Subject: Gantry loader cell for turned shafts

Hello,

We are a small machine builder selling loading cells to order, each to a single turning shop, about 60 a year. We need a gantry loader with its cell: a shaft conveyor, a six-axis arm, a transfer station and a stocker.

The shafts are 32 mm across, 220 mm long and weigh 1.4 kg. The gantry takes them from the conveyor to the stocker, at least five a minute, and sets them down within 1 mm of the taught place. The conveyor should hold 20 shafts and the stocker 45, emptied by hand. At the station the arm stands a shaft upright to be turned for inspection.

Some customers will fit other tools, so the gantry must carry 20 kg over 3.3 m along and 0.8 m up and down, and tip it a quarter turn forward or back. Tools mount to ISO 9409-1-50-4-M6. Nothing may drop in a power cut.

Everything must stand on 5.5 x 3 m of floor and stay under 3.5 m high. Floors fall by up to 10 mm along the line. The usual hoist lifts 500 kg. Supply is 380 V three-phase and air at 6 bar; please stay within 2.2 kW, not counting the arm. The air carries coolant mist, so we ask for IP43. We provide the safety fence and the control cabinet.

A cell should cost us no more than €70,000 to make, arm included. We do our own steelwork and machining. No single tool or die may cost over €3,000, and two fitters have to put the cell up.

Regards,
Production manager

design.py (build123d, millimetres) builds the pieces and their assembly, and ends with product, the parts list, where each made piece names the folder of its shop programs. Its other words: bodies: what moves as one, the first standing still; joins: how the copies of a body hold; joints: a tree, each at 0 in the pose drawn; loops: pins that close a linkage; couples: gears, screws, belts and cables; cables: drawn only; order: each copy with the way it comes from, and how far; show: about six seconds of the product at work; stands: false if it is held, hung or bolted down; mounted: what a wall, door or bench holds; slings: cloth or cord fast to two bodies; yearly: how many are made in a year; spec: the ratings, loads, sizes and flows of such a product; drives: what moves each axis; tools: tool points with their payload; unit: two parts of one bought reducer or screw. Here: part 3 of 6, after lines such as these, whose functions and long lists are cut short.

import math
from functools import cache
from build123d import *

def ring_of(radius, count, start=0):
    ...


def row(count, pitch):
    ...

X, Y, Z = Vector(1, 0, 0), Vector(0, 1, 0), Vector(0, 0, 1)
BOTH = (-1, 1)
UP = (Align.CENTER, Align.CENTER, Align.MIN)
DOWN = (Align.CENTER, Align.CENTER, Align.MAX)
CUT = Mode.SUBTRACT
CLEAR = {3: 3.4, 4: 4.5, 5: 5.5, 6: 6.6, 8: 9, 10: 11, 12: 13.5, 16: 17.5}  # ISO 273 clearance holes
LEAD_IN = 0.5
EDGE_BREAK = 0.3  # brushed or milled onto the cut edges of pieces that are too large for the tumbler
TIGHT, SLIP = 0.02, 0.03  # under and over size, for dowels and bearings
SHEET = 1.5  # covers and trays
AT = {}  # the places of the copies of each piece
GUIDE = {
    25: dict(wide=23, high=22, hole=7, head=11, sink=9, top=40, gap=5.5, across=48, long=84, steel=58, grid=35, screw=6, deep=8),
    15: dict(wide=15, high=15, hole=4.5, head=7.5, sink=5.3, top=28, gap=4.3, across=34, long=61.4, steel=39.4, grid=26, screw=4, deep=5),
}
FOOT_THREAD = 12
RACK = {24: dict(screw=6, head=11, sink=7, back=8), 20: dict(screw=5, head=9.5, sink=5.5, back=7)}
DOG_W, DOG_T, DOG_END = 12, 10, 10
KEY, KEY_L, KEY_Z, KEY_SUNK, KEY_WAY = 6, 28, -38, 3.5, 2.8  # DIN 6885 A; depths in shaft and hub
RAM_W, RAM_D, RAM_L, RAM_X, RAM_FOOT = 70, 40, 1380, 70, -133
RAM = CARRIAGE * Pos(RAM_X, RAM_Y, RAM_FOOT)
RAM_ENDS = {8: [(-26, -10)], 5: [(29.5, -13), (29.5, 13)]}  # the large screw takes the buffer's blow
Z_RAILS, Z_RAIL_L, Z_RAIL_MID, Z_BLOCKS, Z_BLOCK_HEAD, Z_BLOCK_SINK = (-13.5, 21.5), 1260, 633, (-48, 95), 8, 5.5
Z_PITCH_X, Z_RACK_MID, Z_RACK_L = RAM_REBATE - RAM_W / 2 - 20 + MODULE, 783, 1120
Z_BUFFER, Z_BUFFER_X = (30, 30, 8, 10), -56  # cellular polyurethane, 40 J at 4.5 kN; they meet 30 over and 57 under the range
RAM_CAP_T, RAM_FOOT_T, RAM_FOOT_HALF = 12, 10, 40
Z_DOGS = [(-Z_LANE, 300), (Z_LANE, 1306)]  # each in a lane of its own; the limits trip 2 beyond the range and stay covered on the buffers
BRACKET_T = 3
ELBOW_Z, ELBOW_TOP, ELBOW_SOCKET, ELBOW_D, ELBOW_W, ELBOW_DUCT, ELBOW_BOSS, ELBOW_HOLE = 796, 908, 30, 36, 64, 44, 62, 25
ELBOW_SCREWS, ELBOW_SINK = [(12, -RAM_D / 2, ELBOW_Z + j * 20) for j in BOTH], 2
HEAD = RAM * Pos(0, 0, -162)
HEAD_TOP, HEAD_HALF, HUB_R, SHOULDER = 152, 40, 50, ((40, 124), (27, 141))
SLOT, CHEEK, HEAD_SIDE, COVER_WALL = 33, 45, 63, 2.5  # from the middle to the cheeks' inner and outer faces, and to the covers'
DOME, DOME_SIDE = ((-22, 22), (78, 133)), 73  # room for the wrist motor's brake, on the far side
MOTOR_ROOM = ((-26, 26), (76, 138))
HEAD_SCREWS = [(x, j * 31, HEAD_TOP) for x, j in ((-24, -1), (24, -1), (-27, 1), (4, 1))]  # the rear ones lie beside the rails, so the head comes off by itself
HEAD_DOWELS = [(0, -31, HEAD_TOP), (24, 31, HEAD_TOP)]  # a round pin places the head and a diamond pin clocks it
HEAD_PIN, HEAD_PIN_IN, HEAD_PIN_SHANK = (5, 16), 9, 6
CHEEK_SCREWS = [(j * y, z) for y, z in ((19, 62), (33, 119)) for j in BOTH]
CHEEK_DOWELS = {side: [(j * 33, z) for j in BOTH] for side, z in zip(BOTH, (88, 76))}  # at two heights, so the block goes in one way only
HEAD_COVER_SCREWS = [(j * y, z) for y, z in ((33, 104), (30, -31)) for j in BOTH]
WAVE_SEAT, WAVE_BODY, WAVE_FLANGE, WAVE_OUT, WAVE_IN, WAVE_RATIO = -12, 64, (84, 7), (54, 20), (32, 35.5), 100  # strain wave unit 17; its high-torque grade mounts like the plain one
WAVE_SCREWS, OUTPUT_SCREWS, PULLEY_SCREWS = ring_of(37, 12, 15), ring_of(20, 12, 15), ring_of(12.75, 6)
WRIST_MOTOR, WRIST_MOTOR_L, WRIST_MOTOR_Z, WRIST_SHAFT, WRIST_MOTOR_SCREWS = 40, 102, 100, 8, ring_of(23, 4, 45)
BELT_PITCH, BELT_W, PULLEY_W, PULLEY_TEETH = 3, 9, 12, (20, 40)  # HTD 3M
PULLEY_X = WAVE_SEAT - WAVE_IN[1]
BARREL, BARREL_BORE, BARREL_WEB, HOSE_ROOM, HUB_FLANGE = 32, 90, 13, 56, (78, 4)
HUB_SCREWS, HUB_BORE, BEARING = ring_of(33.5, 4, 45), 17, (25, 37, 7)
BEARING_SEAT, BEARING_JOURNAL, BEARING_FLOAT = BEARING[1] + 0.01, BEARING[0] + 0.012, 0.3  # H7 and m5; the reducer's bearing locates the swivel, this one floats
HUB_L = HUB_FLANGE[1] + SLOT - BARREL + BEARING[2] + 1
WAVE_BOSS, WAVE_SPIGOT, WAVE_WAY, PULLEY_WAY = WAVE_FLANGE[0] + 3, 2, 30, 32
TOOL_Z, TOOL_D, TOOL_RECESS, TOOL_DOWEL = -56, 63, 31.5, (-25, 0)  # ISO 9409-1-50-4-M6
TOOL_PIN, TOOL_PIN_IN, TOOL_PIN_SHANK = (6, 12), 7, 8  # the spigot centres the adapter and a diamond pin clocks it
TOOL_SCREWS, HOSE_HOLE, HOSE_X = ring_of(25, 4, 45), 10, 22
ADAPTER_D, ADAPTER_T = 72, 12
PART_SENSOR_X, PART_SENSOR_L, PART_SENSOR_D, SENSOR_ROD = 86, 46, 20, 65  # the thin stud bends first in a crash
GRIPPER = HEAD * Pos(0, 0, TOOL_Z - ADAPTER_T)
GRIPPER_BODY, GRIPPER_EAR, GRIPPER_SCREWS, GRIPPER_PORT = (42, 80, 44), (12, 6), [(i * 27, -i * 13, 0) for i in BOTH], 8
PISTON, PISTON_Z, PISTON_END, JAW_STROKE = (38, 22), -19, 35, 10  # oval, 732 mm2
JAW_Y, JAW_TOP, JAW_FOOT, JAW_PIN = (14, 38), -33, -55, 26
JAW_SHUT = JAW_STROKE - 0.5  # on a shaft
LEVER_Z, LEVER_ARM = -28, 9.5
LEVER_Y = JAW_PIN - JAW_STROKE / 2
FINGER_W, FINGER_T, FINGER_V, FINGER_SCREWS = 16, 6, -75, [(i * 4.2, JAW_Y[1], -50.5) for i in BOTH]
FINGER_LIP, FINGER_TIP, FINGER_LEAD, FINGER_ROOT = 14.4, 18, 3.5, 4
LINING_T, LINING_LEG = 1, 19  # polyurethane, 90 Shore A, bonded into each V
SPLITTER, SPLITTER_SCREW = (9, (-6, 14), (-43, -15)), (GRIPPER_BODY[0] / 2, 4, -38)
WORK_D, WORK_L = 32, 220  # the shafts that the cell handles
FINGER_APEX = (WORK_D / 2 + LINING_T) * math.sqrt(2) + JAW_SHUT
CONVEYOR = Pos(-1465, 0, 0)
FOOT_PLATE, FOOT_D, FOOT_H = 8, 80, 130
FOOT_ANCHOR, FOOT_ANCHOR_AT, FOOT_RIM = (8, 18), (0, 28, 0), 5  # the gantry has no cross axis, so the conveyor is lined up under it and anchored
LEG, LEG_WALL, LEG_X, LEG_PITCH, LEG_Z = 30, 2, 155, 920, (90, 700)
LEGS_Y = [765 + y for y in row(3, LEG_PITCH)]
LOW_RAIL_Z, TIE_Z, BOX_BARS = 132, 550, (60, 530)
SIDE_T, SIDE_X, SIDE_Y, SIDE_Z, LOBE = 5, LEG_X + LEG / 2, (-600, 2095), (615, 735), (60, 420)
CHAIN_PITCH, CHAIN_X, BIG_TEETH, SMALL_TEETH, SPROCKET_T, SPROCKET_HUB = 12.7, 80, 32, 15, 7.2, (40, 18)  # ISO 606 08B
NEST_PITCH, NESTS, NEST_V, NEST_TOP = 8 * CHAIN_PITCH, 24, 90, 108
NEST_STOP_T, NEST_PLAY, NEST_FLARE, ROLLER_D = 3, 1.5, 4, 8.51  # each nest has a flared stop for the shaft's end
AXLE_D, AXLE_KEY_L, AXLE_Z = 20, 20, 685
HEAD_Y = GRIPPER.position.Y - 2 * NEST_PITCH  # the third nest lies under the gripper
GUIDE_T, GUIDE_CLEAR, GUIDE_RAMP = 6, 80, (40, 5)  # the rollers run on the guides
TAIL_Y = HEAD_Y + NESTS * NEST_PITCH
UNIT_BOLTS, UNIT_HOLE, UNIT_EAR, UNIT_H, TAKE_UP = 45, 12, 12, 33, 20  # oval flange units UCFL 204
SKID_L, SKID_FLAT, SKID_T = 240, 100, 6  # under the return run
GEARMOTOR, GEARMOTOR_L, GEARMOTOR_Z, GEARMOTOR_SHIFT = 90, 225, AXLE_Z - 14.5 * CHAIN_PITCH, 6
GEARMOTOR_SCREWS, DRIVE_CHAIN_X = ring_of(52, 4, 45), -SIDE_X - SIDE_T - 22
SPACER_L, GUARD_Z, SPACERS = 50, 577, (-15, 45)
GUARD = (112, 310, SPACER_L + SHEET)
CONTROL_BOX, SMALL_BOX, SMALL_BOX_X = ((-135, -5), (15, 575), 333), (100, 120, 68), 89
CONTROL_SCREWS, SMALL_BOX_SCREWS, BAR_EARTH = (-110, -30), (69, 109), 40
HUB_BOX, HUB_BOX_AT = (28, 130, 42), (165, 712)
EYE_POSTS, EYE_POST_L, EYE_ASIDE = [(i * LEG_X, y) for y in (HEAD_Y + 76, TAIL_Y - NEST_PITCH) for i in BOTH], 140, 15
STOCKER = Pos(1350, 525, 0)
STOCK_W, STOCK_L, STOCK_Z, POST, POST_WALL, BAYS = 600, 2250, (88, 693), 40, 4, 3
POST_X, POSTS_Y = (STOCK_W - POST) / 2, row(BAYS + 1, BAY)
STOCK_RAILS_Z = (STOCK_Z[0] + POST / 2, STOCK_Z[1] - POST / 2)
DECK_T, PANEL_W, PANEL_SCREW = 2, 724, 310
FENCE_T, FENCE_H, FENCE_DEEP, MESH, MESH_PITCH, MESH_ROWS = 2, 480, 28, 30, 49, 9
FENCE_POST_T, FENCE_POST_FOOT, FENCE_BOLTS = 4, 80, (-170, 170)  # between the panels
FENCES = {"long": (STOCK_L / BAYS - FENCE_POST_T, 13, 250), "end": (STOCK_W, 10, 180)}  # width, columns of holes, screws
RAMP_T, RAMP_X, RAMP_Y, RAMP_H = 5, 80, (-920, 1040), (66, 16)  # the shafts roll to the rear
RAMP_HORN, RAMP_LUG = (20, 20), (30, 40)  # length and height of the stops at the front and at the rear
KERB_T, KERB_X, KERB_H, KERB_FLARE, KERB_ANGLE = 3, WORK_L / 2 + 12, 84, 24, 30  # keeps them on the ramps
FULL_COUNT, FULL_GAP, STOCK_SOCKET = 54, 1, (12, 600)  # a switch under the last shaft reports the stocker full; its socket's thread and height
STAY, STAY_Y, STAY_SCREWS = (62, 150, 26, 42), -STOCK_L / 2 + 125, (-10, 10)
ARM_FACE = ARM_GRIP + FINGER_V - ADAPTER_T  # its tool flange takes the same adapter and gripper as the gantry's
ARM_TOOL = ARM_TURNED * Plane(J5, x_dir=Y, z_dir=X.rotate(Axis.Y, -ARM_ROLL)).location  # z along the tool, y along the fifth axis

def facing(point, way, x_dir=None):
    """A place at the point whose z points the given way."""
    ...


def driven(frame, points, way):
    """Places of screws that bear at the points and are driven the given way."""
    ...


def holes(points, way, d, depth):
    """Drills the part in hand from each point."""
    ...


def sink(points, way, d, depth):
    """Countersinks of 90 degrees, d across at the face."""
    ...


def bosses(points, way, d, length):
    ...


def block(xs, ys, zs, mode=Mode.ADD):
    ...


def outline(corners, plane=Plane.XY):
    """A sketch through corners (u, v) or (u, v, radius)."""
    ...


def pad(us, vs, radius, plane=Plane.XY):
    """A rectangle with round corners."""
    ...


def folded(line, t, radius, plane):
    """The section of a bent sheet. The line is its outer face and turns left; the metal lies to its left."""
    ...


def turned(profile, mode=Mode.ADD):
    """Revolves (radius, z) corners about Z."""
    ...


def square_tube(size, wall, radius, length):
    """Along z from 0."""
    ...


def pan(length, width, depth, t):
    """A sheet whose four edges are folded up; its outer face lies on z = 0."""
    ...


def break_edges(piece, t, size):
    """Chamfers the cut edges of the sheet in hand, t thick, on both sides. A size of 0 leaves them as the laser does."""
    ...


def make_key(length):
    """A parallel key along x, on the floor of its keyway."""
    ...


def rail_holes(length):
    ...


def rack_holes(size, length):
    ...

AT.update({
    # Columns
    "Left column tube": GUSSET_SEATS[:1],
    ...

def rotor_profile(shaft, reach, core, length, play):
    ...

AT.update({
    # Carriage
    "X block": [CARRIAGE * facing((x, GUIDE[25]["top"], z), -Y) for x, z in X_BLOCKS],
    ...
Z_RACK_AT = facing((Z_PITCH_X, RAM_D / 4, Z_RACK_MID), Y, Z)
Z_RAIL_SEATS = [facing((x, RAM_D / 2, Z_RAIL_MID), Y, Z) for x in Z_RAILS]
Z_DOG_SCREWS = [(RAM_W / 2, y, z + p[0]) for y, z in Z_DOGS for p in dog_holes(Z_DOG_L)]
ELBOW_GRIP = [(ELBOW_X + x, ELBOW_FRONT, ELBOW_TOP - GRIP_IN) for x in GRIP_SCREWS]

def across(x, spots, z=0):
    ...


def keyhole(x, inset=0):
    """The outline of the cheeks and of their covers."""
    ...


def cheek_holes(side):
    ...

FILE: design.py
@cache
def make_bearing_cheek():
    with BuildPart() as cheek:
        extrude(keyhole(SLOT), CHEEK - SLOT)
        extrude(pad(MOTOR_ROOM[0], (MOTOR_ROOM[1][0], SHOULDER[1][1] - 8), 7, Plane.YZ.offset(SLOT)), CHEEK - SLOT, mode=CUT)
        holes([(SLOT, 0, 0)], X, BEARING[1] - 3, CHEEK - SLOT)
        holes([(SLOT, 0, 0)], X, BEARING_SEAT, BEARING[2] + BEARING_FLOAT)
        sink([(SLOT, 0, 0)], X, BEARING_SEAT + 2 * LEAD_IN, LEAD_IN)
        cheek_holes(1)
    return cheek.part


@cache
def make_head_cover(dome=False):
    depth = HEAD_SIDE - CHEEK
    with BuildPart() as cover:
        extrude(keyhole(CHEEK), depth)
        fillet(cover.faces().sort_by(Axis.X)[-1].edges(), 8)
        if dome:
            extrude(pad(*[(a - COVER_WALL, b + COVER_WALL) for a, b in DOME], 3 + COVER_WALL, Plane.YZ.offset(CHEEK)), DOME_SIDE - CHEEK)
            fillet(cover.faces().sort_by(Axis.X)[-1].edges(), COVER_WALL)
            extrude(pad(*DOME, 3, Plane.YZ.offset(CHEEK)), DOME_SIDE - COVER_WALL - CHEEK, mode=CUT)
        with BuildPart(mode=CUT) as room:
            extrude(keyhole(CHEEK, COVER_WALL), depth - COVER_WALL)
            fillet(room.faces().sort_by(Axis.X)[-1].edges(), 8 - COVER_WALL)
        bosses(across(CHEEK, HEAD_COVER_SCREWS), X, 11, 13)
        holes(across(CHEEK, HEAD_COVER_SCREWS), X, CLEAR[3], depth)
        holes(across(CHEEK + 10, HEAD_COVER_SCREWS), X, 6.5, depth)
    return cover.part


@cache
def make_wave_housing():
    """Circular spline and outer ring of the crossed roller bearing; it seats on z = 0."""
    r, (flange, thick) = WAVE_BODY / 2 - 0.01, WAVE_FLANGE
    with BuildPart() as case:
        turned([(12.45, -28.5), (r - 0.8, -28.5), (r, -27.7), (r, 0), (flange / 2, 0), (flange / 2, thick), (r, thick), (r, 17), (WAVE_OUT[0] / 2 + 0.45, 17), (WAVE_OUT[0] / 2 + 0.45, 2), (12.45, 2)])
        holes([(*p, 0) for p in WAVE_SCREWS], Z, CLEAR[3], thick)
    return case.part


@cache
def make_wave_output():
    r, top = WAVE_OUT[0] / 2 - 0.01, WAVE_OUT[1]
    with BuildPart() as disc:
        turned([(12.45, 2.3), (r, 2.3), (r, top - LEAD_IN), (r - LEAD_IN, top), (12.45, top)])
        holes([(*p, top) for p in OUTPUT_SCREWS], -Z, 3, 6)
    return disc.part


@cache
def make_wave_input():
    r, low = WAVE_IN[0] / 2, -WAVE_IN[1]
    with BuildPart() as shaft:
        turned([(9.5, low), (r, low), (r, -28.9), (12, -28.9), (12, WAVE_OUT[1] + 1), (9.5, WAVE_OUT[1] + 1)])
        holes([(*p, low) for p in PULLEY_SCREWS], Z, 3, 5)
    return shaft.part


@cache
def make_wrist_motor():
    half = WRIST_MOTOR / 2
    with BuildPart() as motor:
        extrude(pad((-half, half), (-half, half), 2), WRIST_MOTOR_L)
        Cylinder(15, 2.5, align=DOWN)
        block((-9, 9), (half, half + 11), (WRIST_MOTOR_L - 28, WRIST_MOTOR_L - 8))  # power and encoder plugs
        holes([(*p, 0) for p in WRIST_MOTOR_SCREWS], Z, 4, 8)
        turned(rotor_profile(WRIST_SHAFT, 25, 18, WRIST_MOTOR_L, 0.3), CUT)
    return motor.part

def pulley_radius(teeth):
    return teeth * BELT_PITCH / (2 * math.pi) - 0.38


def pulley(teeth):
    r = pulley_radius(teeth)
    turned([(0, 0), (r + 2.5, 0), (r + 2.5, 1), (r, 1), (r, PULLEY_W - 1), (r + 2.5, PULLEY_W - 1), (r + 2.5, PULLEY_W), (0, PULLEY_W)])
    holes([(*p, 1) for p in ring_of(r - 0.3, teeth)], Z, 1.8, PULLEY_W - 2)


@cache
def make_large_pulley():
    with BuildPart() as wheel:
        pulley(PULLEY_TEETH[1])
        holes([(0, 0, 0)], Z, 19, PULLEY_W)
        holes([(0, 0, PULLEY_W)], -Z, 32, 4)
        holes([(*p, 0) for p in PULLEY_SCREWS], Z, CLEAR[3], PULLEY_W)
    return wheel.part


@cache
def make_small_pulley():
    with BuildPart() as wheel:
        pulley(PULLEY_TEETH[0])
        Cylinder(9, 8, align=DOWN)
        Hole(WRIST_SHAFT / 2)
        holes([(0, 0, -4)], X, 4, 10)
    return wheel.part


def loop_side(r0, r1, apart):
    """The outline round two wheels, at the origin and that far along x."""
    s = (r0 - r1) / apart
    c = math.sqrt(1 - s * s)
    a, b = (r0 * s, r0 * c), (apart + r1 * s, r1 * c)
    with BuildSketch() as side:
        with BuildLine():
            Line(a, b)
            ThreePointArc(b, (apart + r1, 0), (b[0], -b[1]))
            Line((b[0], -b[1]), (a[0], -a[1]))
            ThreePointArc((a[0], -a[1]), (-r0, 0), a)
        make_face()
    return side.sketch


@cache
def make_belt():
    small, large = (pulley_radius(n) for n in PULLEY_TEETH)
    with BuildPart() as belt:
        extrude(loop_side(large + 1.3, small + 1.3, WRIST_MOTOR_Z), BELT_W / 2, both=True)
        extrude(loop_side(large, small, WRIST_MOTOR_Z), BELT_W / 2, both=True, mode=CUT)
    return belt.part


def swivel_side(foot):
    """The barrel with a foot that reaches so far down."""
    with BuildSketch(Plane.YZ) as side:
        Circle(HUB_R)
        add(outline([(-BARREL, 0), (-BARREL, -foot), (BARREL, -foot), (BARREL, 0)]))
        fillet([v for v in side.vertices() if 1 - HUB_R < v.Y < -1], 7)
    return side.sketch


@cache
def make_swivel_body():
    seat = WAVE_SEAT + WAVE_OUT[1]
    flange = lambda spots: [(*p, TOOL_Z) for p in spots]
    with BuildPart() as swivel:
        extrude(swivel_side(HUB_R), BARREL, both=True)
        bosses([(0, 0, 1 - HUB_R)], -Z, TOOL_D, 1 - HUB_R - TOOL_Z)
        holes([(-BARREL, 0, 0)], X, BARREL_BORE, BARREL + seat - WAVE_SPIGOT)
        holes([(seat, 0, 0)], -X, WAVE_OUT[0], WAVE_SPIGOT)
        holes([(seat, 0, 0)], X, WAVE_WAY, BARREL_WEB - seat)
        holes([(BARREL, 0, 0)], -X, HOSE_ROOM, BARREL - BARREL_WEB)
        holes([(BARREL, 0, 0)], -X, *HUB_FLANGE)
        holes(across(seat, OUTPUT_SCREWS), X, CLEAR[3], BARREL_WEB - seat)
        holes(across(BARREL - HUB_FLANGE[1], HUB_SCREWS), -X, 3, 9)
        holes(flange([(0, 0)]), Z, TOOL_RECESS, 4)
        holes(flange(TOOL_SCREWS), Z, 6, 10.5)
        holes(flange([TOOL_DOWEL]), Z, 6 + SLIP, 6)
        holes(flange([(HOSE_X, 0)]), Z, HOSE_HOLE, -TOOL_Z)
    return swivel.part


@cache
def make_swivel_hub():
    """Closes the hose room and runs in the bearing; z = 0 is its inner face."""
    (flange, t), r, bore = HUB_FLANGE, BEARING_JOURNAL / 2, HUB_BORE / 2
    pilot, shoulder = flange / 2 - 0.02, t + SLOT - BARREL
    with BuildPart() as hub:
        turned([(bore + 2, 0), (pilot - LEAD_IN, 0), (pilot, LEAD_IN), (pilot, t), (r + 1.8, t), (r + 1.8, shoulder), (r, shoulder),
                (r, HUB_L - LEAD_IN), (r - LEAD_IN, HUB_L), (bore, HUB_L), (bore, 2)])
        holes([(*p, t) for p in HUB_SCREWS], -Z, CLEAR[3], t)
        sink([(*p, t) for p in HUB_SCREWS], -Z, 6.8, 1.7)
    return hub.part


@cache
def make_hose_bush():
    """Lines the hub; four slits let its barb spring through."""
    r, bore = HUB_BORE / 2 - 0.05, HUB_BORE / 2 - 1
    with BuildPart() as bush:
        turned([(bore, -1), (r + 3, -1), (r + 3, 0), (r, 0), (r, HUB_L + 0.2), (r + 0.5, HUB_L + 0.2), (r - 0.2, HUB_L + 2.2), (bore, HUB_L + 2.2)])
        with Locations(Pos(0, 0, 4), Pos(0, 0, 4) * Rot(0, 0, 90)):
            Box(2 * HUB_BORE, 1.5, HUB_L, align=UP, mode=CUT)
    return bush.part


@cache
def make_adapter():
    r, spigot = ADAPTER_D / 2, TOOL_RECESS / 2 - 0.015
    with BuildPart() as adapter:
        turned([(0, 0), (r - 1, 0), (r, 1), (r, ADAPTER_T - 1), (r - 1, ADAPTER_T), (spigot, ADAPTER_T), (spigot, ADAPTER_T + 3 - LEAD_IN), (spigot - LEAD_IN, ADAPTER_T + 3), (0, ADAPTER_T + 3)])
        holes([(*p, 0) for p in TOOL_SCREWS], Z, CLEAR[6], ADAPTER_T)
        holes([(*p, 0) for p in TOOL_SCREWS], Z, 11, 7)
        holes(GRIPPER_SCREWS, Z, 5, ADAPTER_T)
        holes([(*TOOL_DOWEL, ADAPTER_T)], -Z, TOOL_PIN_SHANK - TIGHT, TOOL_PIN_IN)
        holes([(HOSE_X, 0, 0)], Z, HOSE_HOLE, ADAPTER_T)
        holes([(r, 0, ADAPTER_T / 2)], -X, 5, r - HOSE_X)
    return adapter.part


@cache
def make_part_sensor():
    with BuildPart() as sensor:
        r = PART_SENSOR_D / 2
        turned([(0, 0), (r - 3, 0), (r, 3), (r, 18), (r - 2, 20), (r - 2, 26), (r, 28), (r, PART_SENSOR_L - 3), (r - 3, PART_SENSOR_L), (0, PART_SENSOR_L)])
        holes([(0, 0, 0)], Z, 5, 8)
    return sensor.part


# ---------------------------------------------------------------- gripper


def tee(play):
    """The section of the jaws' guide."""
    side = [(9 + play, JAW_TOP + play), (9 + play, JAW_TOP - 5 - play), (6 + play, JAW_TOP - 5 - play), (6 + play, -GRIPPER_BODY[2] - 0.2)]
    return outline(side + [(-u, v) for u, v in side[::-1]], Plane.XZ)


def oval(play, y):
    with BuildSketch(Plane.XZ.offset(-y)) as section:
        with Locations((0, PISTON_Z)):
            SlotOverall(PISTON[0] + play, PISTON[1] + play)
    return section.sketch


@cache
def make_gripper_body():
    """It is screwed on from below, by its two ears."""
    (wide, long, high), (ear, ear_t) = GRIPPER_BODY, GRIPPER_EAR
    with BuildPart() as body:
        Box(wide, long, high, align=DOWN)
        chamfer(body.edges().filter_by(Axis.Z), 2)
        with BuildSketch():
            with Locations(*[(x - math.copysign(ear / 2, x), y) for x, y, _ in GRIPPER_SCREWS]):
                SlotOverall(2 * ear, ear)
        extrude(amount=-ear_t)
        block((HOSE_X - 5.5, wide / 2), (-6, 6), (-GRIPPER_PORT, 0), CUT)  # the air ports lie in its floor
        extrude(oval(0.2, PISTON_END), 2 * PISTON_END, mode=CUT)
        extrude(tee(0.1), long, both=True, mode=CUT)
        for j in BOTH:
            block((-3.2, 3.2), (j * (LEVER_Y - 9), j * (LEVER_Y + 9)), (PISTON_Z, JAW_TOP), CUT)
        holes([(-PISTON[0] / 2, LEVER_Y, LEVER_Z)], X, 3.1, PISTON[0])
        holes(GRIPPER_SCREWS, -Z, CLEAR[5], ear_t)
        holes([SPLITTER_SCREW], -X, 3, 8)
    return body.part


@cache
def make_splitter():
    """Joins the leads of jaw switch and part sensor to one cable of four cores, which plugs in on top."""
    t, ys, zs = SPLITTER
    with BuildPart() as splitter:
        extrude(pad(ys, zs, 3, Plane.YZ.offset(SPLITTER_SCREW[0])), t)
        holes([SPLITTER_SCREW], X, CLEAR[3], t)
    return splitter.part


@cache
def make_jaw_switch():
    """Senses the piston at both ends of its stroke."""
    with BuildPart() as switch:
        block((GRIPPER_BODY[0] / 2, GRIPPER_BODY[0] / 2 + 4), (24, 37), (PISTON_Z - 2.5, PISTON_Z + 2.5))
    return switch.part


@cache
def make_piston():
    """With the pin that carries the first jaw and the socket of the lever."""
    pin = LEVER_Y - JAW_STROKE / 2
    with BuildPart() as piston:
        extrude(oval(0, PISTON_END - JAW_STROKE), 2 * PISTON_END - JAW_STROKE)
        block((-3, 3), (-JAW_PIN - 3, 3 - JAW_PIN), (JAW_TOP - 7, PISTON_Z))
        block((-3.2, 3.2), (pin - 3.05, pin + 3.05), (PISTON_Z + 4, JAW_TOP), CUT)
        block((-PISTON[0], PISTON[0]), (pin - 7, PISTON_END), (PISTON_Z - 1.5, JAW_TOP), CUT)
    return piston.part


@cache
def make_lever():
    with BuildPart() as lever:
        with BuildSketch(Plane.YZ):
            Rectangle(3, 2 * LEVER_ARM)
            with Locations((0, LEVER_ARM), (0, -LEVER_ARM)):
                Circle(3)
        extrude(amount=3, both=True)
        bosses([(0.1 - PISTON[0] / 2, 0, 0)], X, 3, PISTON[0] - 0.2)
    return lever.part


@cache
def make_jaw():
    with BuildPart() as jaw:
        with Locations((0, JAW_Y[1], 0)):
            add(extrude(tee(0), JAW_Y[1] - JAW_Y[0], mode=Mode.PRIVATE))
        block((-FINGER_W / 2, FINGER_W / 2), JAW_Y, (JAW_FOOT, -GRIPPER_BODY[2] - 0.2))
        block((-3.2, 3.2), (JAW_PIN - 3.05, JAW_PIN + 3.05), (JAW_TOP - 8, JAW_TOP), CUT)
        block((-3.2, 3.2), (JAW_PIN - 7, JAW_PIN + 7), (JAW_TOP - 2.5, JAW_TOP), CUT)
        holes(FINGER_SCREWS, -Y, 4, 8)
    return jaw.part


@cache
def make_finger():
    """Its lined V of 90 degrees closes on the shaft just before the end of the jaw's stroke; its tip has a lead-in."""
    inner, outer, top = JAW_Y[1], JAW_Y[1] + FINGER_T, -GRIPPER_BODY[2] - 1
    mouth, under, tip = FINGER_APEX - FINGER_LIP, JAW_FOOT - 3.5, FINGER_V - FINGER_TIP
    with BuildPart() as finger:
        corners = [(inner, top), (outer, top), (outer, FINGER_V, 10), (inner - 3, tip, 4), (mouth + FINGER_LEAD, tip), (mouth, FINGER_V - FINGER_LIP - 0.5), (mouth, FINGER_V - FINGER_LIP),
                   (FINGER_APEX, FINGER_V, FINGER_ROOT), (mouth, FINGER_V + FINGER_LIP), (mouth, under), (inner, under, 3.2)]
        extrude(outline(corners, Plane.YZ), FINGER_W / 2, both=True)
        holes(FINGER_SCREWS, Y, CLEAR[4], FINGER_T)
    return finger.part


@cache
def make_finger_lining():
    """Keeps the shaft from sliding in the V; its ends lie behind the finger's lips. Origin at the V's apex."""
    with BuildPart() as lining:
        extrude(folded([(0, LINING_LEG), (0, 0), (LINING_LEG, 0)], LINING_T, FINGER_ROOT - LINING_T, Plane.YZ), FINGER_W / 2, both=True)
    return lining.part


WAVE = HEAD * facing((WAVE_SEAT, 0, 0), X)
WRIST = HEAD * facing((-SLOT, 0, WRIST_MOTOR_Z), X)
SMALL_PULLEY = HEAD * facing((PULLEY_X, 0, WRIST_MOTOR_Z), -X)
HUB = HEAD * facing((BARREL - HUB_FLANGE[1], 0, 0), X)
SIDES = [Rot(0, 0, 180), Pos(0, 0, 0)]
GRIPPERS = [(GRIPPER, 0), (ARM_TOOL * facing((0, 0, ARM_FACE + ADAPTER_T), -Z, Y), JAW_SHUT)]  # of gantry and arm, and how far each is shut
JAWS = [g * s * Pos(0, -shut, 0) for g, shut in GRIPPERS for s in SIDES]
LEVERS = [g * Pos(0, LEVER_Y, LEVER_Z) * Rot(math.degrees(math.asin((JAW_STROKE / 2 - shut) / LEVER_ARM)), 0, 0) for g, shut in GRIPPERS]

AT.update({
    # Ram
    "Ram": [RAM],
    "Z rail": [RAM * p for p in Z_RAIL_SEATS],
    "Z rail screw": [RAM * p * Pos(x, 0, GUIDE[15]["high"] - GUIDE[15]["sink"]) for p in Z_RAIL_SEATS for x in rail_holes(Z_RAIL_L)],
    "Z rack": [RAM * Z_RACK_AT],
    "Z rack screw": driven(RAM * Z_RACK_AT * Pos(0, 0, -RACK[20]["sink"]), rack_holes(20, Z_RACK_L), -Z),
    "Ram cap": [RAM * Pos(0, 0, RAM_L)],
    "Ram cap screw": driven(RAM, [(*p, RAM_L + RAM_CAP_T) for p in RAM_ENDS[5]], -Z),
    "Ram cap bolt": driven(RAM, [(*p, RAM_L + RAM_CAP_T) for p in RAM_ENDS[8]], -Z),
    "Ram foot": [RAM],
    "Ram foot screw": driven(RAM, [(*p, -RAM_FOOT_T) for p in RAM_ENDS[5]], Z),
    "Ram foot bolt": driven(RAM, [(*p, -RAM_FOOT_T) for p in RAM_ENDS[8]], Z),
    "Z buffer": [RAM * Pos(Z_BUFFER_X, 0, 0), RAM * facing((Z_BUFFER_X, 0, RAM_L), -Z)],
    "Z dog": [RAM * facing((RAM_W / 2, y, z), X, Z) for y, z in Z_DOGS],
    "Z dog screw": driven(RAM * Pos(DOG_T, 0, 0), Z_DOG_SCREWS, -X),
    "Elbow": [RAM],
    "Elbow insert": driven(RAM * Pos(0, ELBOW_D, 0), ELBOW_GRIP, -Y),
    "Elbow screw": driven(RAM * Pos(0, ELBOW_SINK - ELBOW_D, 0), ELBOW_SCREWS, Y),
    "Z grip screw": driven(RAM, ELBOW_GRIP, Y),
    # Head
    "Head block": [HEAD],
    "Head screw": driven(HEAD * Pos(0, 0, RAM_FOOT_T), HEAD_SCREWS, -Z),
    "Head dowel": [HEAD * Pos(HEAD_DOWELS[0]) * Pos(0, 0, -HEAD_PIN_IN)],
    "Head diamond pin": [HEAD * facing(HEAD_DOWELS[1], Z, Vector(HEAD_DOWELS[1]) - HEAD_DOWELS[0]) * Pos(0, 0, -HEAD_PIN_IN)],
    "Drive cheek": [HEAD],
    "Bearing cheek": [HEAD],
    "Cheek screw": [p for s in SIDES for p in driven(HEAD * s, across(CHEEK - 5.5, CHEEK_SCREWS), -X)],
    "Cheek dowel": [HEAD * facing(p, X * i) for i in BOTH for p in across(i * (SLOT - 9), CHEEK_DOWELS[i])],
    "Head cover": [HEAD * SIDES[0]],
    "Motor cover": [HEAD],
    "Head cover screw": [p for s in SIDES for p in driven(HEAD * s, across(CHEEK + 10, HEAD_COVER_SCREWS), -X)],
    "Wave housing": [WAVE],
    "Wave output": [WAVE],
    "Wave input": [WAVE],
    "Wave screw": driven(WAVE, [(*p, WAVE_FLANGE[1]) for p in WAVE_SCREWS], -Z),
    "Wrist motor": [WRIST],
    "Wrist rotor": [WRIST],
    "Wrist motor screw": driven(HEAD, across(5.5 - CHEEK, WRIST_MOTOR_SCREWS, WRIST_MOTOR_Z), X),
    "Small pulley": [SMALL_PULLEY],
    "Small pulley screw": [SMALL_PULLEY * facing((WRIST_SHAFT / 2 + 5, 0, -4), X)],
    "Large pulley": [HEAD * facing((PULLEY_X, 0, 0), -X)],
    "Large pulley screw": driven(HEAD, across(PULLEY_X - PULLEY_W + 4, PULLEY_SCREWS), X),
    "Belt": [HEAD * facing((PULLEY_X - PULLEY_W / 2, 0, 0), X, Z)],
    "Swivel body": [HEAD],
    "Output screw": driven(HEAD, across(BARREL_WEB, OUTPUT_SCREWS), -X),
    "Swivel hub": [HUB],
    "Hose bush": [HUB],
    "Hub screw": driven(HUB, [(*p, HUB_FLANGE[1]) for p in HUB_SCREWS], -Z),
    "Bearing inner ring": [HEAD * facing((SLOT, 0, 0), X)],
    "Bearing outer ring": [HEAD * facing((SLOT, 0, 0), X)],
    # Gripper
    "Adapter": [g for g, _ in GRIPPERS],
    "Adapter screw": [s for g, _ in GRIPPERS for s in driven(g, [(*p, 7) for p in TOOL_SCREWS], Z)],
    "Tool dowel": [g * Pos(*TOOL_DOWEL, ADAPTER_T - TOOL_PIN_IN) for g, _ in GRIPPERS],
    "Gripper body": [g for g, _ in GRIPPERS],
    "Gripper screw": [s for g, _ in GRIPPERS for s in driven(g * Pos(0, 0, -GRIPPER_EAR[1]), GRIPPER_SCREWS, Z)],
    "Piston": [g * Pos(0, shut, 0) for g, shut in GRIPPERS],
    "Jaw switch": [g for g, _ in GRIPPERS],
    "Lever": LEVERS,
    "Jaw": JAWS,
    "Finger": JAWS,
    "Finger lining": [jaw * Pos(0, FINGER_APEX, FINGER_V) * Rot(135, 0, 0) for jaw in JAWS],
    "Finger screw": [s for jaw in JAWS for s in driven(jaw * Pos(0, FINGER_T, 0), FINGER_SCREWS, -Y)],
    "Splitter": [GRIPPER],
    "Splitter screw": driven(GRIPPER * Pos(SPLITTER[0], 0, 0), [SPLITTER_SCREW], -X),
    "Sensor rod": [GRIPPER * facing((PART_SENSOR_X + 8 - SENSOR_ROD, 0, ADAPTER_T / 2), X)],
    "Sensor rod nut": [GRIPPER * facing((ADAPTER_D / 2, 0, ADAPTER_T / 2), X)],
    "Part sensor": [GRIPPER * facing((PART_SENSOR_X, 0, ADAPTER_T / 2), X)],
})


# ---------------------------------------------------------------- conveyor


@cache
def make_tube(size, length, drilled=()):
    """Along z about its middle. Screws go through its wall at +y; their heads pass the other wall."""
    wall = {LEG: LEG_WALL, POST: POST_WALL}[size]
    with BuildPart() as tube:
        with Locations((0, 0, -length / 2)):
            add(square_tube(size, wall, 1.5 * wall, length))
        if drilled:
            holes([(0, size / 2, z) for z in drilled], -Y, CLEAR[6], wall)
            holes([(0, -size / 2, z) for z in drilled], Y, 12, wall)
    return tube.part


@cache
def make_foot_plate(size):
    with BuildPart() as plate:
        with BuildSketch():
            RectangleRounded(size, size, 3)
            Circle(FOOT_THREAD / 2, mode=CUT)
        extrude(amount=FOOT_PLATE)
    return plate.part


def unit_bolts(y):
    return [(y + j * UNIT_BOLTS, AXLE_Z) for j in BOTH]


GEARMOTOR_HOLES = [(HEAD_Y + u, GEARMOTOR_Z + v) for u, v in GEARMOTOR_SCREWS]
SPACER_HOLES = [(HEAD_Y, GUARD_Z + z) for z in SPACERS]
HUB_BOX_HOLES = [(HUB_BOX_AT[0] + j * 50, HUB_BOX_AT[1]) for j in BOTH]


@cache
def make_side_plate(driven_side=False, edge=EDGE_BREAK):
    """The tail's bearings and the gearmotor slide in slots to tension the chains."""
    (y0, y1), (z0, z1), (half, low) = SIDE_Y, SIDE_Z, LOBE
    lobe = [(HEAD_Y - half, z0, 10), (HEAD_Y - half, low, 10), (HEAD_Y + half, low, 10), (HEAD_Y + half, z0, 10)] if driven_side else []
    with BuildPart() as plate:
        with BuildSketch(Plane.YZ):
            add(outline([(y0, z0), *lobe, (y1, z0), (y1, z1), (y0, z1)]))
            if driven_side:  # the head axle drops in from above
                with Locations((HEAD_Y, z1)):
                    SlotCenterToCenter(2 * (z1 - AXLE_Z), AXLE_D + 6, rotation=90, mode=CUT)
                with Locations(*GEARMOTOR_HOLES):
                    SlotCenterToCenter(GEARMOTOR_SHIFT, CLEAR[6], rotation=90, mode=CUT)
            with Locations(*unit_bolts(TAIL_Y)):
                SlotCenterToCenter(TAKE_UP, CLEAR[10], mode=CUT)
        extrude(amount=SIDE_T)
        holes(across(0, unit_bolts(HEAD_Y)), X, CLEAR[10], SIDE_T)
        if driven_side:
            holes([(0, HEAD_Y, GEARMOTOR_Z)], X, AXLE_D + GEARMOTOR_SHIFT + 2, SIDE_T)
            holes(across(0, SPACER_HOLES + HUB_BOX_HOLES), X, 5, SIDE_T)
        break_edges(plate, SIDE_T, edge)
    return plate.part


@cache
def make_flat(length, width, t, radius=0, edge=0):
    """A plain plate about its middle, from z = 0 up."""
    with BuildPart() as plate:
        with BuildSketch():
            RectangleRounded(length, width, radius) if radius else Rectangle(length, width)
        extrude(amount=t)
        break_edges(plate, t, edge)
    return plate.part


@cache
def make_skid():
    """Straddles a tie, whose top is z = 0, and carries the return run by the tips of its nests."""
    top, low, notch = AXLE_Z - NEST_TOP - 0.5 - TIE_Z - LEG / 2, -LEG / 2, LEG / 2 + 0.2
    half = [(notch, 0), (notch, low), (SKID_L / 2, low), (SKID_L / 2, low + 3), (SKID_FLAT / 2, top, 60)]
    with BuildPart() as skid:
        extrude(outline(half + [(-c[0], *c[1:]) for c in half[::-1]], Plane.YZ), SKID_T / 2, both=True)
    return skid.part


def tip_radius(teeth):
    return CHAIN_PITCH / 2 / math.sin(math.pi / teeth) + 2.4


ROLLER_LINE = round(CHAIN_PITCH / 2 / math.sin(math.pi / BIG_TEETH) - ROLLER_D / 2, 1)  # from the axles to the rollers' underside
SPROCKET_SCREW = (SPROCKET_HUB[0] / 2, 0, (SPROCKET_T + SPROCKET_HUB[1]) / 2)
SPROCKET_KEY = Vector(AXLE_D / 2 - KEY_SUNK, 0, SPROCKET_HUB[1] / 2)


@cache
def make_chain_guide(edge=EDGE_BREAK):
    """It stands on z = 0, between the chain's inner plates; the rollers run up a ramp at each end."""
    half, top, (ramp, drop) = NESTS * NEST_PITCH / 2 - GUIDE_CLEAR, AXLE_Z + ROLLER_LINE - LEG_Z[1], GUIDE_RAMP
    end = [(half, 0), (half, top - drop, 3), (half - ramp, top, 100)]
    with BuildPart() as guide:
        extrude(outline(end + [(-c[0], *c[1:]) for c in end[::-1]], Plane.YZ), GUIDE_T / 2, both=True)
        break_edges(guide, GUIDE_T, edge)
    return guide.part


@cache
def make_sprocket(teeth):
    tip = tip_radius(teeth)
    with BuildPart() as sprocket:
        with BuildSketch():
            Circle(tip)
            with PolarLocations(tip - 2.4, teeth):
                Circle(4.3, mode=CUT)
        extrude(amount=SPROCKET_T / 2, both=True)
        bosses([(0, 0, SPROCKET_T / 2)], Z, *SPROCKET_HUB)
        Hole(AXLE_D / 2)
        block((0, AXLE_D / 2 + KEY_WAY), (-KEY / 2, KEY / 2), (-SPROCKET_T, SPROCKET_T + SPROCKET_HUB[1]), CUT)
        holes([SPROCKET_SCREW], -X, 6, SPROCKET_HUB[0] / 2)
    return sprocket.part


@cache
def make_nest():
    """A V across the chain, with an arm outward to the flared stop for the shaft's end."""
    v, root, t = NEST_TOP - NEST_V, tip_radius(BIG_TEETH) + 2, NEST_STOP_T
    stop, arm, knee = WORK_L / 2 + NEST_PLAY - CHAIN_X, NEST_V - 10, NEST_TOP - 2 * NEST_FLARE
    with BuildPart() as nest:
        extrude(outline([(-12, root), (12, root), (v + 4, NEST_TOP - 8), (v + 4, NEST_TOP), (v, NEST_TOP), (0, NEST_V), (-v, NEST_TOP), (-v - 4, NEST_TOP), (-v - 4, NEST_TOP - 8)]), 7, both=True)
        side = [(arm, 0), (arm, stop + t), (knee, stop + t), (NEST_TOP, stop + t + NEST_FLARE), (NEST_TOP, stop + NEST_FLARE), (knee, stop), (arm + t, stop), (arm + t, 0)]
        extrude(outline(side, Plane.YZ), 8, both=True)
    return nest.part


@cache
def make_chain(teeth, apart, nests=False):
    """The wheels lie at the origin and along x. Its links are drawn as one band over the teeth, its rollers as a strip on the straight runs"""
    tip = tip_radius(teeth)
    side = lambda r: loop_side(r, r, apart)
    with BuildPart() as chain:
        extrude(side(tip + 3.5), 7, both=True)
        extrude(side(tip), SPROCKET_T / 2 + 0.3, both=True, mode=CUT)
        extrude(side(tip - 8.3), 7, both=True, mode=CUT)
        if nests:
            for j in BOTH:
                block((tip / 2, apart - tip / 2), (j * ROLLER_LINE, j * (tip + 1)), (-5, 5))
            runs = [Pos(k * NEST_PITCH, 0, 0) * Rot(0, 0, a) for k in range(NESTS + 1) for a in (0, 180)]
            with Locations(*runs, Rot(0, 0, 90), Pos(apart, 0, 0) * Rot(0, 0, -90)):
                add(make_nest())
    return chain.part


AXLE_END = SIDE_X - 3
HEAD_AXLE_END = DRIVE_CHAIN_X - SPROCKET_T / 2 - SPROCKET_HUB[1] - 2


def keyways(driven_end):
    """Their outlines on top of an axle; they lie in one line, so the two chains run in step."""
    places = [i * (CHAIN_X - SPROCKET_KEY.Z) for i in BOTH] + [DRIVE_CHAIN_X - SPROCKET_KEY.Z] * driven_end
    return [Pos(x, 0, AXLE_D / 2) * SlotOverall(AXLE_KEY_L, KEY, mode=Mode.PRIVATE) for x in places]


@cache
def make_axle(driven_end=False):
    """Bright bar along x, with keyways to DIN 6885."""
    start, ways = HEAD_AXLE_END if driven_end else -AXLE_END, keyways(driven_end)
    with BuildPart() as axle:
        bosses([(start, 0, 0)], X, AXLE_D, AXLE_END - start)
        chamfer(axle.edges().filter_by(GeomType.CIRCLE), 1)
        for way in ways:
            extrude(way, -KEY_SUNK, mode=CUT)
    return axle.part


UNIT_SCREW = (14.5, 0, UNIT_H - 4)


@cache
def make_unit_housing():
    with BuildPart() as housing:
        extrude(loop_side(30, 11.5, UNIT_BOLTS), UNIT_EAR)
        mirror(about=Plane.YZ)
        Cylinder(30, UNIT_H - 8, align=UP)
        Hole(14.7)
        holes([(i * UNIT_BOLTS, 0, 0) for i in BOTH], Z, UNIT_HOLE, UNIT_EAR)
    return housing.part


@cache
def make_unit_ring():
    with BuildPart() as ring:
        turned([(AXLE_D / 2, 2), (UNIT_SCREW[0], 2), (UNIT_SCREW[0], UNIT_H), (AXLE_D / 2, UNIT_H)])
        holes([UNIT_SCREW], -X, 5, 6)
    return ring.part


@cache
def make_gearmotor():
    half = GEARMOTOR / 2
    with BuildPart() as motor:
        extrude(pad((-half, half), (-half, half), 3), 85)
        extrude(pad((2 - half, half - 2), (2 - half, half - 2), 10), GEARMOTOR_L)
        holes([(0, 0, 0)], Z, AXLE_D + 0.4, 40)
        holes([(*p, 0) for p in GEARMOTOR_SCREWS], Z, 6, 14)
    return motor.part


@cache
def make_gearmotor_shaft():
    reach = -SIDE_X - HEAD_AXLE_END
    with BuildPart() as shaft:
        bosses([(0, 0, -reach)], Z, AXLE_D, reach + 39.8)
        with Locations(facing((SPROCKET_KEY.X, 0, SIDE_X + DRIVE_CHAIN_X - SPROCKET_KEY.Z), X, Z)):
            add(make_key(AXLE_KEY_L))
    return shaft.part


@cache
def make_guard(edge=EDGE_BREAK):
    with BuildPart() as guard:
        add(pan(*GUARD, SHEET))
        holes([(0, z, 0) for z in SPACERS], Z, CLEAR[5], SHEET)
        break_edges(guard, SHEET, edge)
    return guard.part


@cache
def make_spacer():
    with BuildPart() as spacer:
        with BuildSketch():
            RegularPolygon(4, 6, major_radius=False)
        extrude(amount=SPACER_L)
        Cylinder(2.5, 8, align=DOWN)
        holes([(0, 0, SPACER_L)], -Z, 5, 12)
    return spacer.part


CONTROL_HOLES = [(x, y, 0) for y in BOX_BARS for x in CONTROL_SCREWS]
CONTROL_GLAND = Vector(-60, CONTROL_BOX[1][0], CONTROL_BOX[2] - 40)
SMALL_BOX_HOLES = [(x - SMALL_BOX_X, 0, 0) for x in SMALL_BOX_SCREWS]


@cache
def make_control_box():
    """Its door, with start, stop and speed knob, is on the left."""
    xs, ys, high = CONTROL_BOX
    with BuildPart() as box:
        block((xs[0] + 16, xs[1]), ys, (0, high))
        block((xs[0] + 10, xs[1]), (ys[0] + 8, ys[1] - 8), (8, high - 8))
        extrude(pad(ys, (0, high), 4, Plane.YZ.offset(xs[0])), 13)
        bosses([(xs[0], ys[0] + y, high - 55) for y in (70, 145, 220)], -X, 22, 10)
        block((xs[0] + 45, xs[1] - 40), (ys[1], ys[1] + 30), (40, 115))  # mains inlet
        block((xs[0] + 52, xs[1] - 47), (ys[1], ys[1] + 26), (150, 210))  # socket for the cell's fieldbus and stop circuit
        holes(CONTROL_HOLES, Z, 6, 14)
        holes([CONTROL_GLAND], Y, 16, 10)
    return box.part


@cache
def make_small_box():
    wide, long, high = SMALL_BOX
    with BuildPart() as box:
        Box(wide, long, high, align=UP)
        fillet(box.edges().filter_by(Axis.Y).group_by(Axis.Z)[-1], 8)
        bosses([(x, -long / 2, 25) for x in (5, 30)], -Y, 14, 10)
        holes(SMALL_BOX_HOLES, Z, 6, 14)
    return box.part


@cache
def make_hub_box():
    deep, long, high = HUB_BOX
    with BuildPart() as box:
        extrude(pad((-long / 2, long / 2), (-high / 2, high / 2), 4, Plane.YZ), -deep)
        holes([(0, y - HUB_BOX_AT[0], 0) for y, _ in HUB_BOX_HOLES], -X, CLEAR[5], deep)
        holes([(-deep, y - HUB_BOX_AT[0], 0) for y, _ in HUB_BOX_HOLES], X, 9.5, deep - 11)
    return box.part


@cache
def make_eye_post():
    with BuildPart() as post:
        turned([(0, -FOOT_PLATE), (FOOT_THREAD / 2, -FOOT_PLATE), (FOOT_THREAD / 2, 0), (9, 0), (9, 8), (5, 8), (5, EYE_POST_L), (0, EYE_POST_L)])
    return post.part


@cache
def make_eye():
    """A light barrier's head in its cross clamp; it looks along -x, past the post."""
    with BuildPart() as eye:
        block((-10, 10), (-EYE_ASIDE - 8, 9), (-7, 7))
        bosses([(-14, -EYE_ASIDE, 0)], X, 12, 36)
        bosses([(20, -EYE_ASIDE, 0)], X, 20, 18)
        holes([(0, 0, -7)], Z, 10, 14)
    return eye.part


@cache
def make_work():
    with BuildPart() as shaft:
        Cylinder(WORK_D / 2, WORK_L)
        chamfer(shaft.edges().filter_by(GeomType.CIRCLE), 2)
    return shaft.part


def lying(point, way):
    """The place of a tube that lies along x or y with its y upward."""
    return facing(point, way, Z.cross(way))


LOW_TOP = LOW_RAIL_Z + LEG / 2
CROSS_L = 2 * LEG_X - LEG
LEG_FEET = [CONVEYOR * Pos(i * LEG_X, y, 0) for y in LEGS_Y for i in BOTH]
AXLES = [CONVEYOR * Pos(0, y, AXLE_Z) for y in (HEAD_Y, TAIL_Y)]
UNITS = [a * facing((i * SIDE_X, 0, 0), X * -i, Y) for a in AXLES for i in BOTH]
UNIT_RINGS = [a * facing((i * SIDE_X, 0, 0), X * -i, Z) for a in AXLES for i in BOTH]
BIG_SPROCKETS = [a * facing((i * CHAIN_X, 0, 0), X * -i, Z) for a in AXLES for i in BOTH]
SMALL_SPROCKETS = [CONVEYOR * facing((DRIVE_CHAIN_X, HEAD_Y, z), -X, Z) for z in (AXLE_Z, GEARMOTOR_Z)]
CONVEYOR_MOTOR = CONVEYOR * facing((-SIDE_X, HEAD_Y, GEARMOTOR_Z), X, Z)
LEFT_SIDE = CONVEYOR * Pos(-SIDE_X - SIDE_T, 0, 0)
SMALL_BOXES = [CONVEYOR * Pos(SMALL_BOX_X, y, LOW_TOP) for y in (BOX_BARS[0], LEGS_Y[2])]
BOX_BAR_SEATS = [CONVEYOR * lying((0, y, LOW_RAIL_Z), X) for y in (*BOX_BARS, LEGS_Y[2])]
EYE_SEATS = [CONVEYOR * Pos(x, y, SIDE_Z[1] - 5) for x, y in EYE_POSTS]
WORK_Z = AXLE_Z + NEST_V + WORK_D / math.sqrt(2)

AT.update({
    # Conveyor
    "Leg": [p * Pos(0, 0, sum(LEG_Z) / 2) for p in LEG_FEET],
    "Leg plate": [p * Pos(0, 0, LEG_Z[0] - FOOT_PLATE) for p in LEG_FEET] + [p * Pos(0, 0, -FOOT_PLATE) for p in EYE_SEATS],
    "Low rail": [CONVEYOR * lying((i * LEG_X, y + LEG_PITCH / 2, LOW_RAIL_Z), Y) for y in LEGS_Y[:2] for i in BOTH],
    "Cross bar": [CONVEYOR * lying((0, y, z), X) for z, ys in ((LOW_RAIL_Z, LEGS_Y[:2]), (TIE_Z, LEGS_Y[1:]), (LEG_Z[1] - LEG / 2, LEGS_Y)) for y in ys],
    "Box bar": BOX_BAR_SEATS,
    "Left side plate": [LEFT_SIDE],
    "Right side plate": [CONVEYOR * Pos(SIDE_X, 0, 0)],
    "End plate": [CONVEYOR * facing((0, y, sum(SIDE_Z) / 2), Y * -j) for y, j in zip(SIDE_Y, BOTH)],
    "Chain guide": [CONVEYOR * Pos(i * CHAIN_X, (HEAD_Y + TAIL_Y) / 2, LEG_Z[1]) for i in BOTH],
    "Chain skid": [CONVEYOR * Pos(i * CHAIN_X, y, TIE_Z + LEG / 2) for y in LEGS_Y[1:] for i in BOTH],
    "Conveyor foot": LEG_FEET,
    "Conveyor foot nut": [p * facing((0, 0, LEG_Z[0] - FOOT_PLATE), -Z) for p in LEG_FEET],
    "Foot anchor": [p * Pos(FOOT_ANCHOR_AT) for p in LEG_FEET],
    "Foot anchor nut": [p * Pos(FOOT_ANCHOR_AT) * Pos(0, 0, FOOT_RIM) for p in LEG_FEET],
    "Head axle": AXLES[:1],
    "Tail axle": AXLES[1:],
    "Unit housing": UNITS,
    "Unit ring": UNIT_RINGS,
    "Unit set screw": [p * facing((AXLE_D / 2 + 5, 0, UNIT_SCREW[2]), X) for p in UNIT_RINGS],
    "Unit bolt": [p for u in UNITS for p in driven(u, [(i * UNIT_BOLTS, 0, -SIDE_T) for i in BOTH], Z)],

    "Unit nut": [u * Pos(i * UNIT_BOLTS, 0, UNIT_EAR) * Rot(0, 0, 30) for u in UNITS for i in BOTH],
    "Large sprocket": BIG_SPROCKETS,
    "Small sprocket": SMALL_SPROCKETS,
    "Axle key": [p * facing(SPROCKET_KEY, X, Z) for p in BIG_SPROCKETS + SMALL_SPROCKETS[:1]],
    "Sprocket screw": [p * facing((SPROCKET_KEY.X + KEY + 8, 0, SPROCKET_SCREW[2]), X) for p in BIG_SPROCKETS + SMALL_SPROCKETS],
    "Conveyor chain": [a * facing((i * CHAIN_X, 0, 0), X * i, Y * i) for a, i in zip(AXLES[::-1], BOTH)],
    "Drive chain": [SMALL_SPROCKETS[1]],
    "Gearmotor": [CONVEYOR_MOTOR],
    "Gearmotor shaft": [CONVEYOR_MOTOR],
    "Gearmotor screw": driven(LEFT_SIDE, across(0, GEARMOTOR_HOLES), X),
    "Guard spacer": driven(LEFT_SIDE, across(0, SPACER_HOLES), X),
    "Chain guard": [LEFT_SIDE * facing((-GUARD[2], HEAD_Y, GUARD_Z), X)],
    "Guard screw": driven(LEFT_SIDE, across(-GUARD[2], SPACER_HOLES), X),
    "Control box": [CONVEYOR * Pos(0, 0, LOW_TOP)],
    "Motor gland": [CONVEYOR * facing(CONTROL_GLAND + Z * LOW_TOP, -Y)],
    "Terminal box": SMALL_BOXES,
    "Box screw": driven(CONVEYOR * Pos(0, 0, LOW_TOP - LEG_WALL), CONTROL_HOLES, Z) + [p for b in SMALL_BOXES for p in driven(b * Pos(0, 0, -LEG_WALL), SMALL_BOX_HOLES, Z)],
    "Button box": [LEFT_SIDE * Pos(0, *HUB_BOX_AT)],
    "Button box screw": driven(LEFT_SIDE, across(-11, HUB_BOX_HOLES), X),
    "Eye post": EYE_SEATS,
    "Eye": [p * Pos(0, 0, z) * Rot(0, turn, 0) for p, z, turn in zip(EYE_SEATS, (75, 75, EYE_POST_L - 7, EYE_POST_L - 7), (180, 0) * 2)],
    "Shaft blank": [CONVEYOR * facing((0, HEAD_Y + k * NEST_PITCH, WORK_Z), X) for k in range(NESTS + 1)],
})

# ---------------------------------------------------------------- stocker

PANELS_Y = row(BAYS, PANEL_W + 2)
FENCES_Y, FENCE_JOINTS = row(BAYS, STOCK_L / BAYS), row(BAYS - 1, STOCK_L / BAYS)
FENCE_SCREW_X = STOCK_W / 2 - 17
END_SCREW_Y = STOCK_L / 2 - 17
PANEL_SCREWS = [(j * PANEL_SCREW, z) for j in BOTH for z in STOCK_RAILS_Z]
STAY_HOLES = [(STAY_Y + y, STOCK_RAILS_Z[0]) for y in STAY_SCREWS]
FULL_Y = RAMP_Y[1] - RAMP_LUG[0] - (FULL_COUNT - 0.5) * WORK_D
DECK_HOLES = [(i * FENCE_SCREW_X, y + j * FENCES["long"][2], 0) for i in BOTH for y in FENCES_Y for j in BOTH] + [(i * FENCES["end"][2], j * END_SCREW_Y, 0) for j in BOTH for i in BOTH]


def ramp_height(y):
    front, rear = RAMP_Y[0] + RAMP_HORN[0], RAMP_Y[1] - RAMP_LUG[0]
    return RAMP_H[0] - (RAMP_H[0] - RAMP_H[1]) * (y - front) / (rear - front)


@cache
def make_stocker_rail(top):
    """Along y, on the right; the left one is the same piece turned round."""
    sides = [(y + j * PANEL_SCREW, 0) for y in PANELS_Y for j in BOTH]
    stays = [(j * y, 0) for y, _ in STAY_HOLES for j in BOTH]
    with BuildPart() as rail:
        with Locations(facing((0, -STOCK_L / 2 + POST, 0), Y)):
            add(square_tube(POST, POST_WALL, 1.5 * POST_WALL, STOCK_L - 2 * POST))
        holes(across(POST / 2, sides if top else sides + stays), -X, 4, POST_WALL)
        if top:
            holes([(x - POST_X, y, POST / 2) for x, y, _ in DECK_HOLES if x == FENCE_SCREW_X], -Z, 4, POST_WALL)
        else:
            holes([(0, y, -POST / 2) for y in POSTS_Y[1:-1]], Z, CLEAR[12], POST_WALL)
    return rail.part


@cache
def make_end_rail():
    with BuildPart() as rail:
        with Locations(facing((POST - STOCK_W / 2, 0, 0), X)):
            add(square_tube(POST, POST_WALL, 1.5 * POST_WALL, STOCK_W - 2 * POST))
        holes([(i * FENCES["end"][2], END_SCREW_Y - POSTS_Y[-1], POST / 2) for i in BOTH], -Z, 4, POST_WALL)
    return rail.part


@cache
def make_deck(edge=EDGE_BREAK):
    with BuildPart() as deck:
        add(make_flat(STOCK_W, STOCK_L, DECK_T, 4))
        holes(DECK_HOLES, Z, CLEAR[4], DECK_T)
        holes([(0, FULL_Y, 0)], Z, CLEAR[8], DECK_T)
        break_edges(deck, DECK_T, edge)
    return deck.part


@cache
def make_side_panel(stay=0, edge=EDGE_BREAK):
    """The front ones pass the screws of a floor stay, at that end."""
    extra = [(stay * (y - PANELS_Y[0]), z) for y, z in STAY_HOLES] if stay else []
    with BuildPart() as panel:
        block((0, SHEET), (-PANEL_W / 2, PANEL_W / 2), STOCK_Z)
        holes(across(0, PANEL_SCREWS + extra), X, CLEAR[4], SHEET)
        break_edges(panel, SHEET, edge)
    return panel.part


@cache
def make_end_panel(socket=False, edge=EDGE_BREAK):
    """The rear one carries the socket of the full switch."""
    with BuildPart() as panel:
        add(make_flat(STOCK_W - 2 * POST, OPENING, SHEET))
        if socket:
            holes([(0, STOCK_SOCKET[1] - sum(STOCK_Z) / 2, 0)], Z, STOCK_SOCKET[0] + 0.5, SHEET)
        break_edges(panel, SHEET, edge)
    return panel.part


@cache
def make_panel_socket():
    """Its collar bears on z = 0."""
    r = STOCK_SOCKET[0] / 2
    with BuildPart() as socket:
        turned([(0, -12), (r, -12), (r, 0), (r + 3, 0), (r + 3, 4), (r, 4), (r, 14), (r - 1.5, 14), (r - 1.5, 6), (0, 6)])
    return socket.part


@cache
def make_ramp(edge=EDGE_BREAK):
    (y0, y1), (high, low) = RAMP_Y, RAMP_H
    (horn, horn_h), (lug, lug_h) = RAMP_HORN, RAMP_LUG
    with BuildPart() as ramp:
        extrude(outline([(y0, 0), (y1, 0), (y1, low + lug_h, 5), (y1 - lug, low + lug_h, 5), (y1 - lug, low, 10),
                         (y0 + horn, high, 5), (y0 + horn, high + horn_h, 5), (y0, high + horn_h, 5)], Plane.YZ), RAMP_T / 2, both=True)
        break_edges(ramp, RAMP_T, edge)
    return ramp.part


@cache
def make_kerb(edge=EDGE_BREAK):
    """Its inner face is x = 0; its top flares outward."""
    lean = math.radians(KERB_ANGLE)
    with BuildPart() as kerb:
        extrude(folded([(KERB_FLARE * math.sin(lean), KERB_H + KERB_FLARE * math.cos(lean)), (0, KERB_H), (0, 0)], KERB_T, KERB_T, Plane.XZ), (RAMP_Y[1] - RAMP_Y[0]) / 2, both=True)
        break_edges(kerb, KERB_T, edge)
    return kerb.part


@cache
def make_fence_post(edge=EDGE_BREAK):
    """Stands on the deck over a tie; the panels on both sides are bolted to it."""
    outer = STOCK_W / 2 - FENCE_T
    with BuildPart() as post:
        extrude(outline([(outer - FENCE_POST_FOOT, 0), (outer, 0), (outer, FENCE_H - 5), (STOCK_W / 2 - FENCE_DEEP, FENCE_H - 5)], Plane.XZ), FENCE_POST_T / 2, both=True)
        holes([(FENCE_SCREW_X, -FENCE_POST_T / 2, FENCE_H / 2 + z) for z in FENCE_BOLTS], Y, CLEAR[5], FENCE_POST_T)
        break_edges(post, FENCE_POST_T, edge)
    return post.part


def fence_screws(kind):
    return [(i * FENCES[kind][2], j * FENCE_H / 2, STOCK_W / 2 - FENCE_SCREW_X) for j in BOTH for i in BOTH]


def mesh_opening(edge):
    """What the laser and the brush take out for one square of the fence."""
    with BuildPart() as opening:
        Box(MESH, MESH, FENCE_T, align=UP)
        if edge:
            with BuildSketch() as mouth:
                Rectangle(MESH + 2 * edge, MESH + 2 * edge)
            extrude(mouth.sketch, edge, taper=45)
            mirror(about=Plane.XY.offset(FENCE_T / 2))
    return opening.part


@cache
def make_fence(kind, edge=EDGE_BREAK):
    """Its mesh lies on z = 0; the driver reaches each screw through the hole in the upper rim."""
    wide, columns, _ = FENCES[kind]
    half, gap, opening = FENCE_H / 2, 2 * FENCE_T + 0.5, mesh_opening(edge)
    with BuildPart() as fence:
        if kind == "long":
            add(pan(wide, FENCE_H, FENCE_DEEP, FENCE_T))
            for i in BOTH:
                holes([(i * wide / 2, y, STOCK_W / 2 - FENCE_SCREW_X) for y in FENCE_BOLTS], X * -i, CLEAR[5], FENCE_T)
        else:  # its flat ends are bolted to the long fences' rims
            extrude(folded([(-half, FENCE_DEEP), (-half, 0), (half, 0), (half, FENCE_DEEP)], FENCE_T, FENCE_T, Plane.YZ), wide / 2 - FENCE_DEEP - FENCE_T, both=True)
            block((-wide / 2, wide / 2), (gap - half, half - gap), (0, FENCE_T))
            holes([(i * FENCE_SCREW_X, y, 0) for i in BOTH for y in FENCE_BOLTS], Z, CLEAR[5], FENCE_T)
        holes(fence_screws(kind)[:2], Y, CLEAR[4], FENCE_T)
        holes(fence_screws(kind)[2:], -Y, 10, FENCE_T)
        break_edges(fence, FENCE_T, edge)
        with GridLocations(MESH_PITCH, MESH_PITCH, columns, MESH_ROWS):
            add(opening, mode=CUT)
    return fence.part


@cache
def make_stay():
    """An outrigger, let down to the floor in its slots after levelling; its back lies on x = 0."""
    wide, high, top, foot = STAY
    with BuildPart() as stay:
        extrude(folded([(foot, wide / 2), (0, wide / 2), (0, -wide / 2), (foot, -wide / 2)], BRACKET_T, BRACKET_T, Plane.XY), high)
        extrude(outline([(foot, 0), (foot, high), (top, high)], Plane.XZ), wide, both=True, mode=CUT)
        with BuildSketch(Plane.YZ):
            with Locations(*[(y, STOCK_RAILS_Z[0]) for y in STAY_SCREWS]):
                SlotCenterToCenter(20, CLEAR[4], rotation=90)
        extrude(amount=BRACKET_T, mode=CUT)
    return stay.part


FLANKS = [STOCKER * s for s in SIDES]
STOCK_FEET = [STOCKER * Pos(i * POST_X, y, 0) for y in POSTS_Y for i in BOTH]
OPENING = STOCK_Z[1] - STOCK_Z[0] - 2 * POST
DECK_TOP = STOCK_Z[1] + DECK_T
FLANK_PANELS = [[f * Pos(STOCK_W / 2, y * i, 0) for y in PANELS_Y] for f, i in zip(FLANKS, BOTH)]
FENCE_MID = DECK_TOP + FENCE_H / 2
JOINT_BOLTS = [(FENCE_SCREW_X, y, FENCE_MID + z) for y in FENCE_JOINTS for z in FENCE_BOLTS]
CORNER_BOLTS = [(i * FENCE_SCREW_X, STOCK_L / 2, FENCE_MID + z) for i in BOTH for z in FENCE_BOLTS]
END_PANELS = [f * facing((0, STOCK_L / 2 - 5, sum(STOCK_Z) / 2), -Y) for f in FLANKS]
FULL_FACE = Vector(0, FULL_Y, DECK_TOP + ramp_height(FULL_Y) - FULL_GAP)
SOCKET_SEAT = Vector(0, STOCK_L / 2 - 5, STOCK_SOCKET[1])
STAYS = [f * Pos(STOCK_W / 2 + SHEET, STAY_Y * i, 0) for f, i in zip(FLANKS, BOTH)]
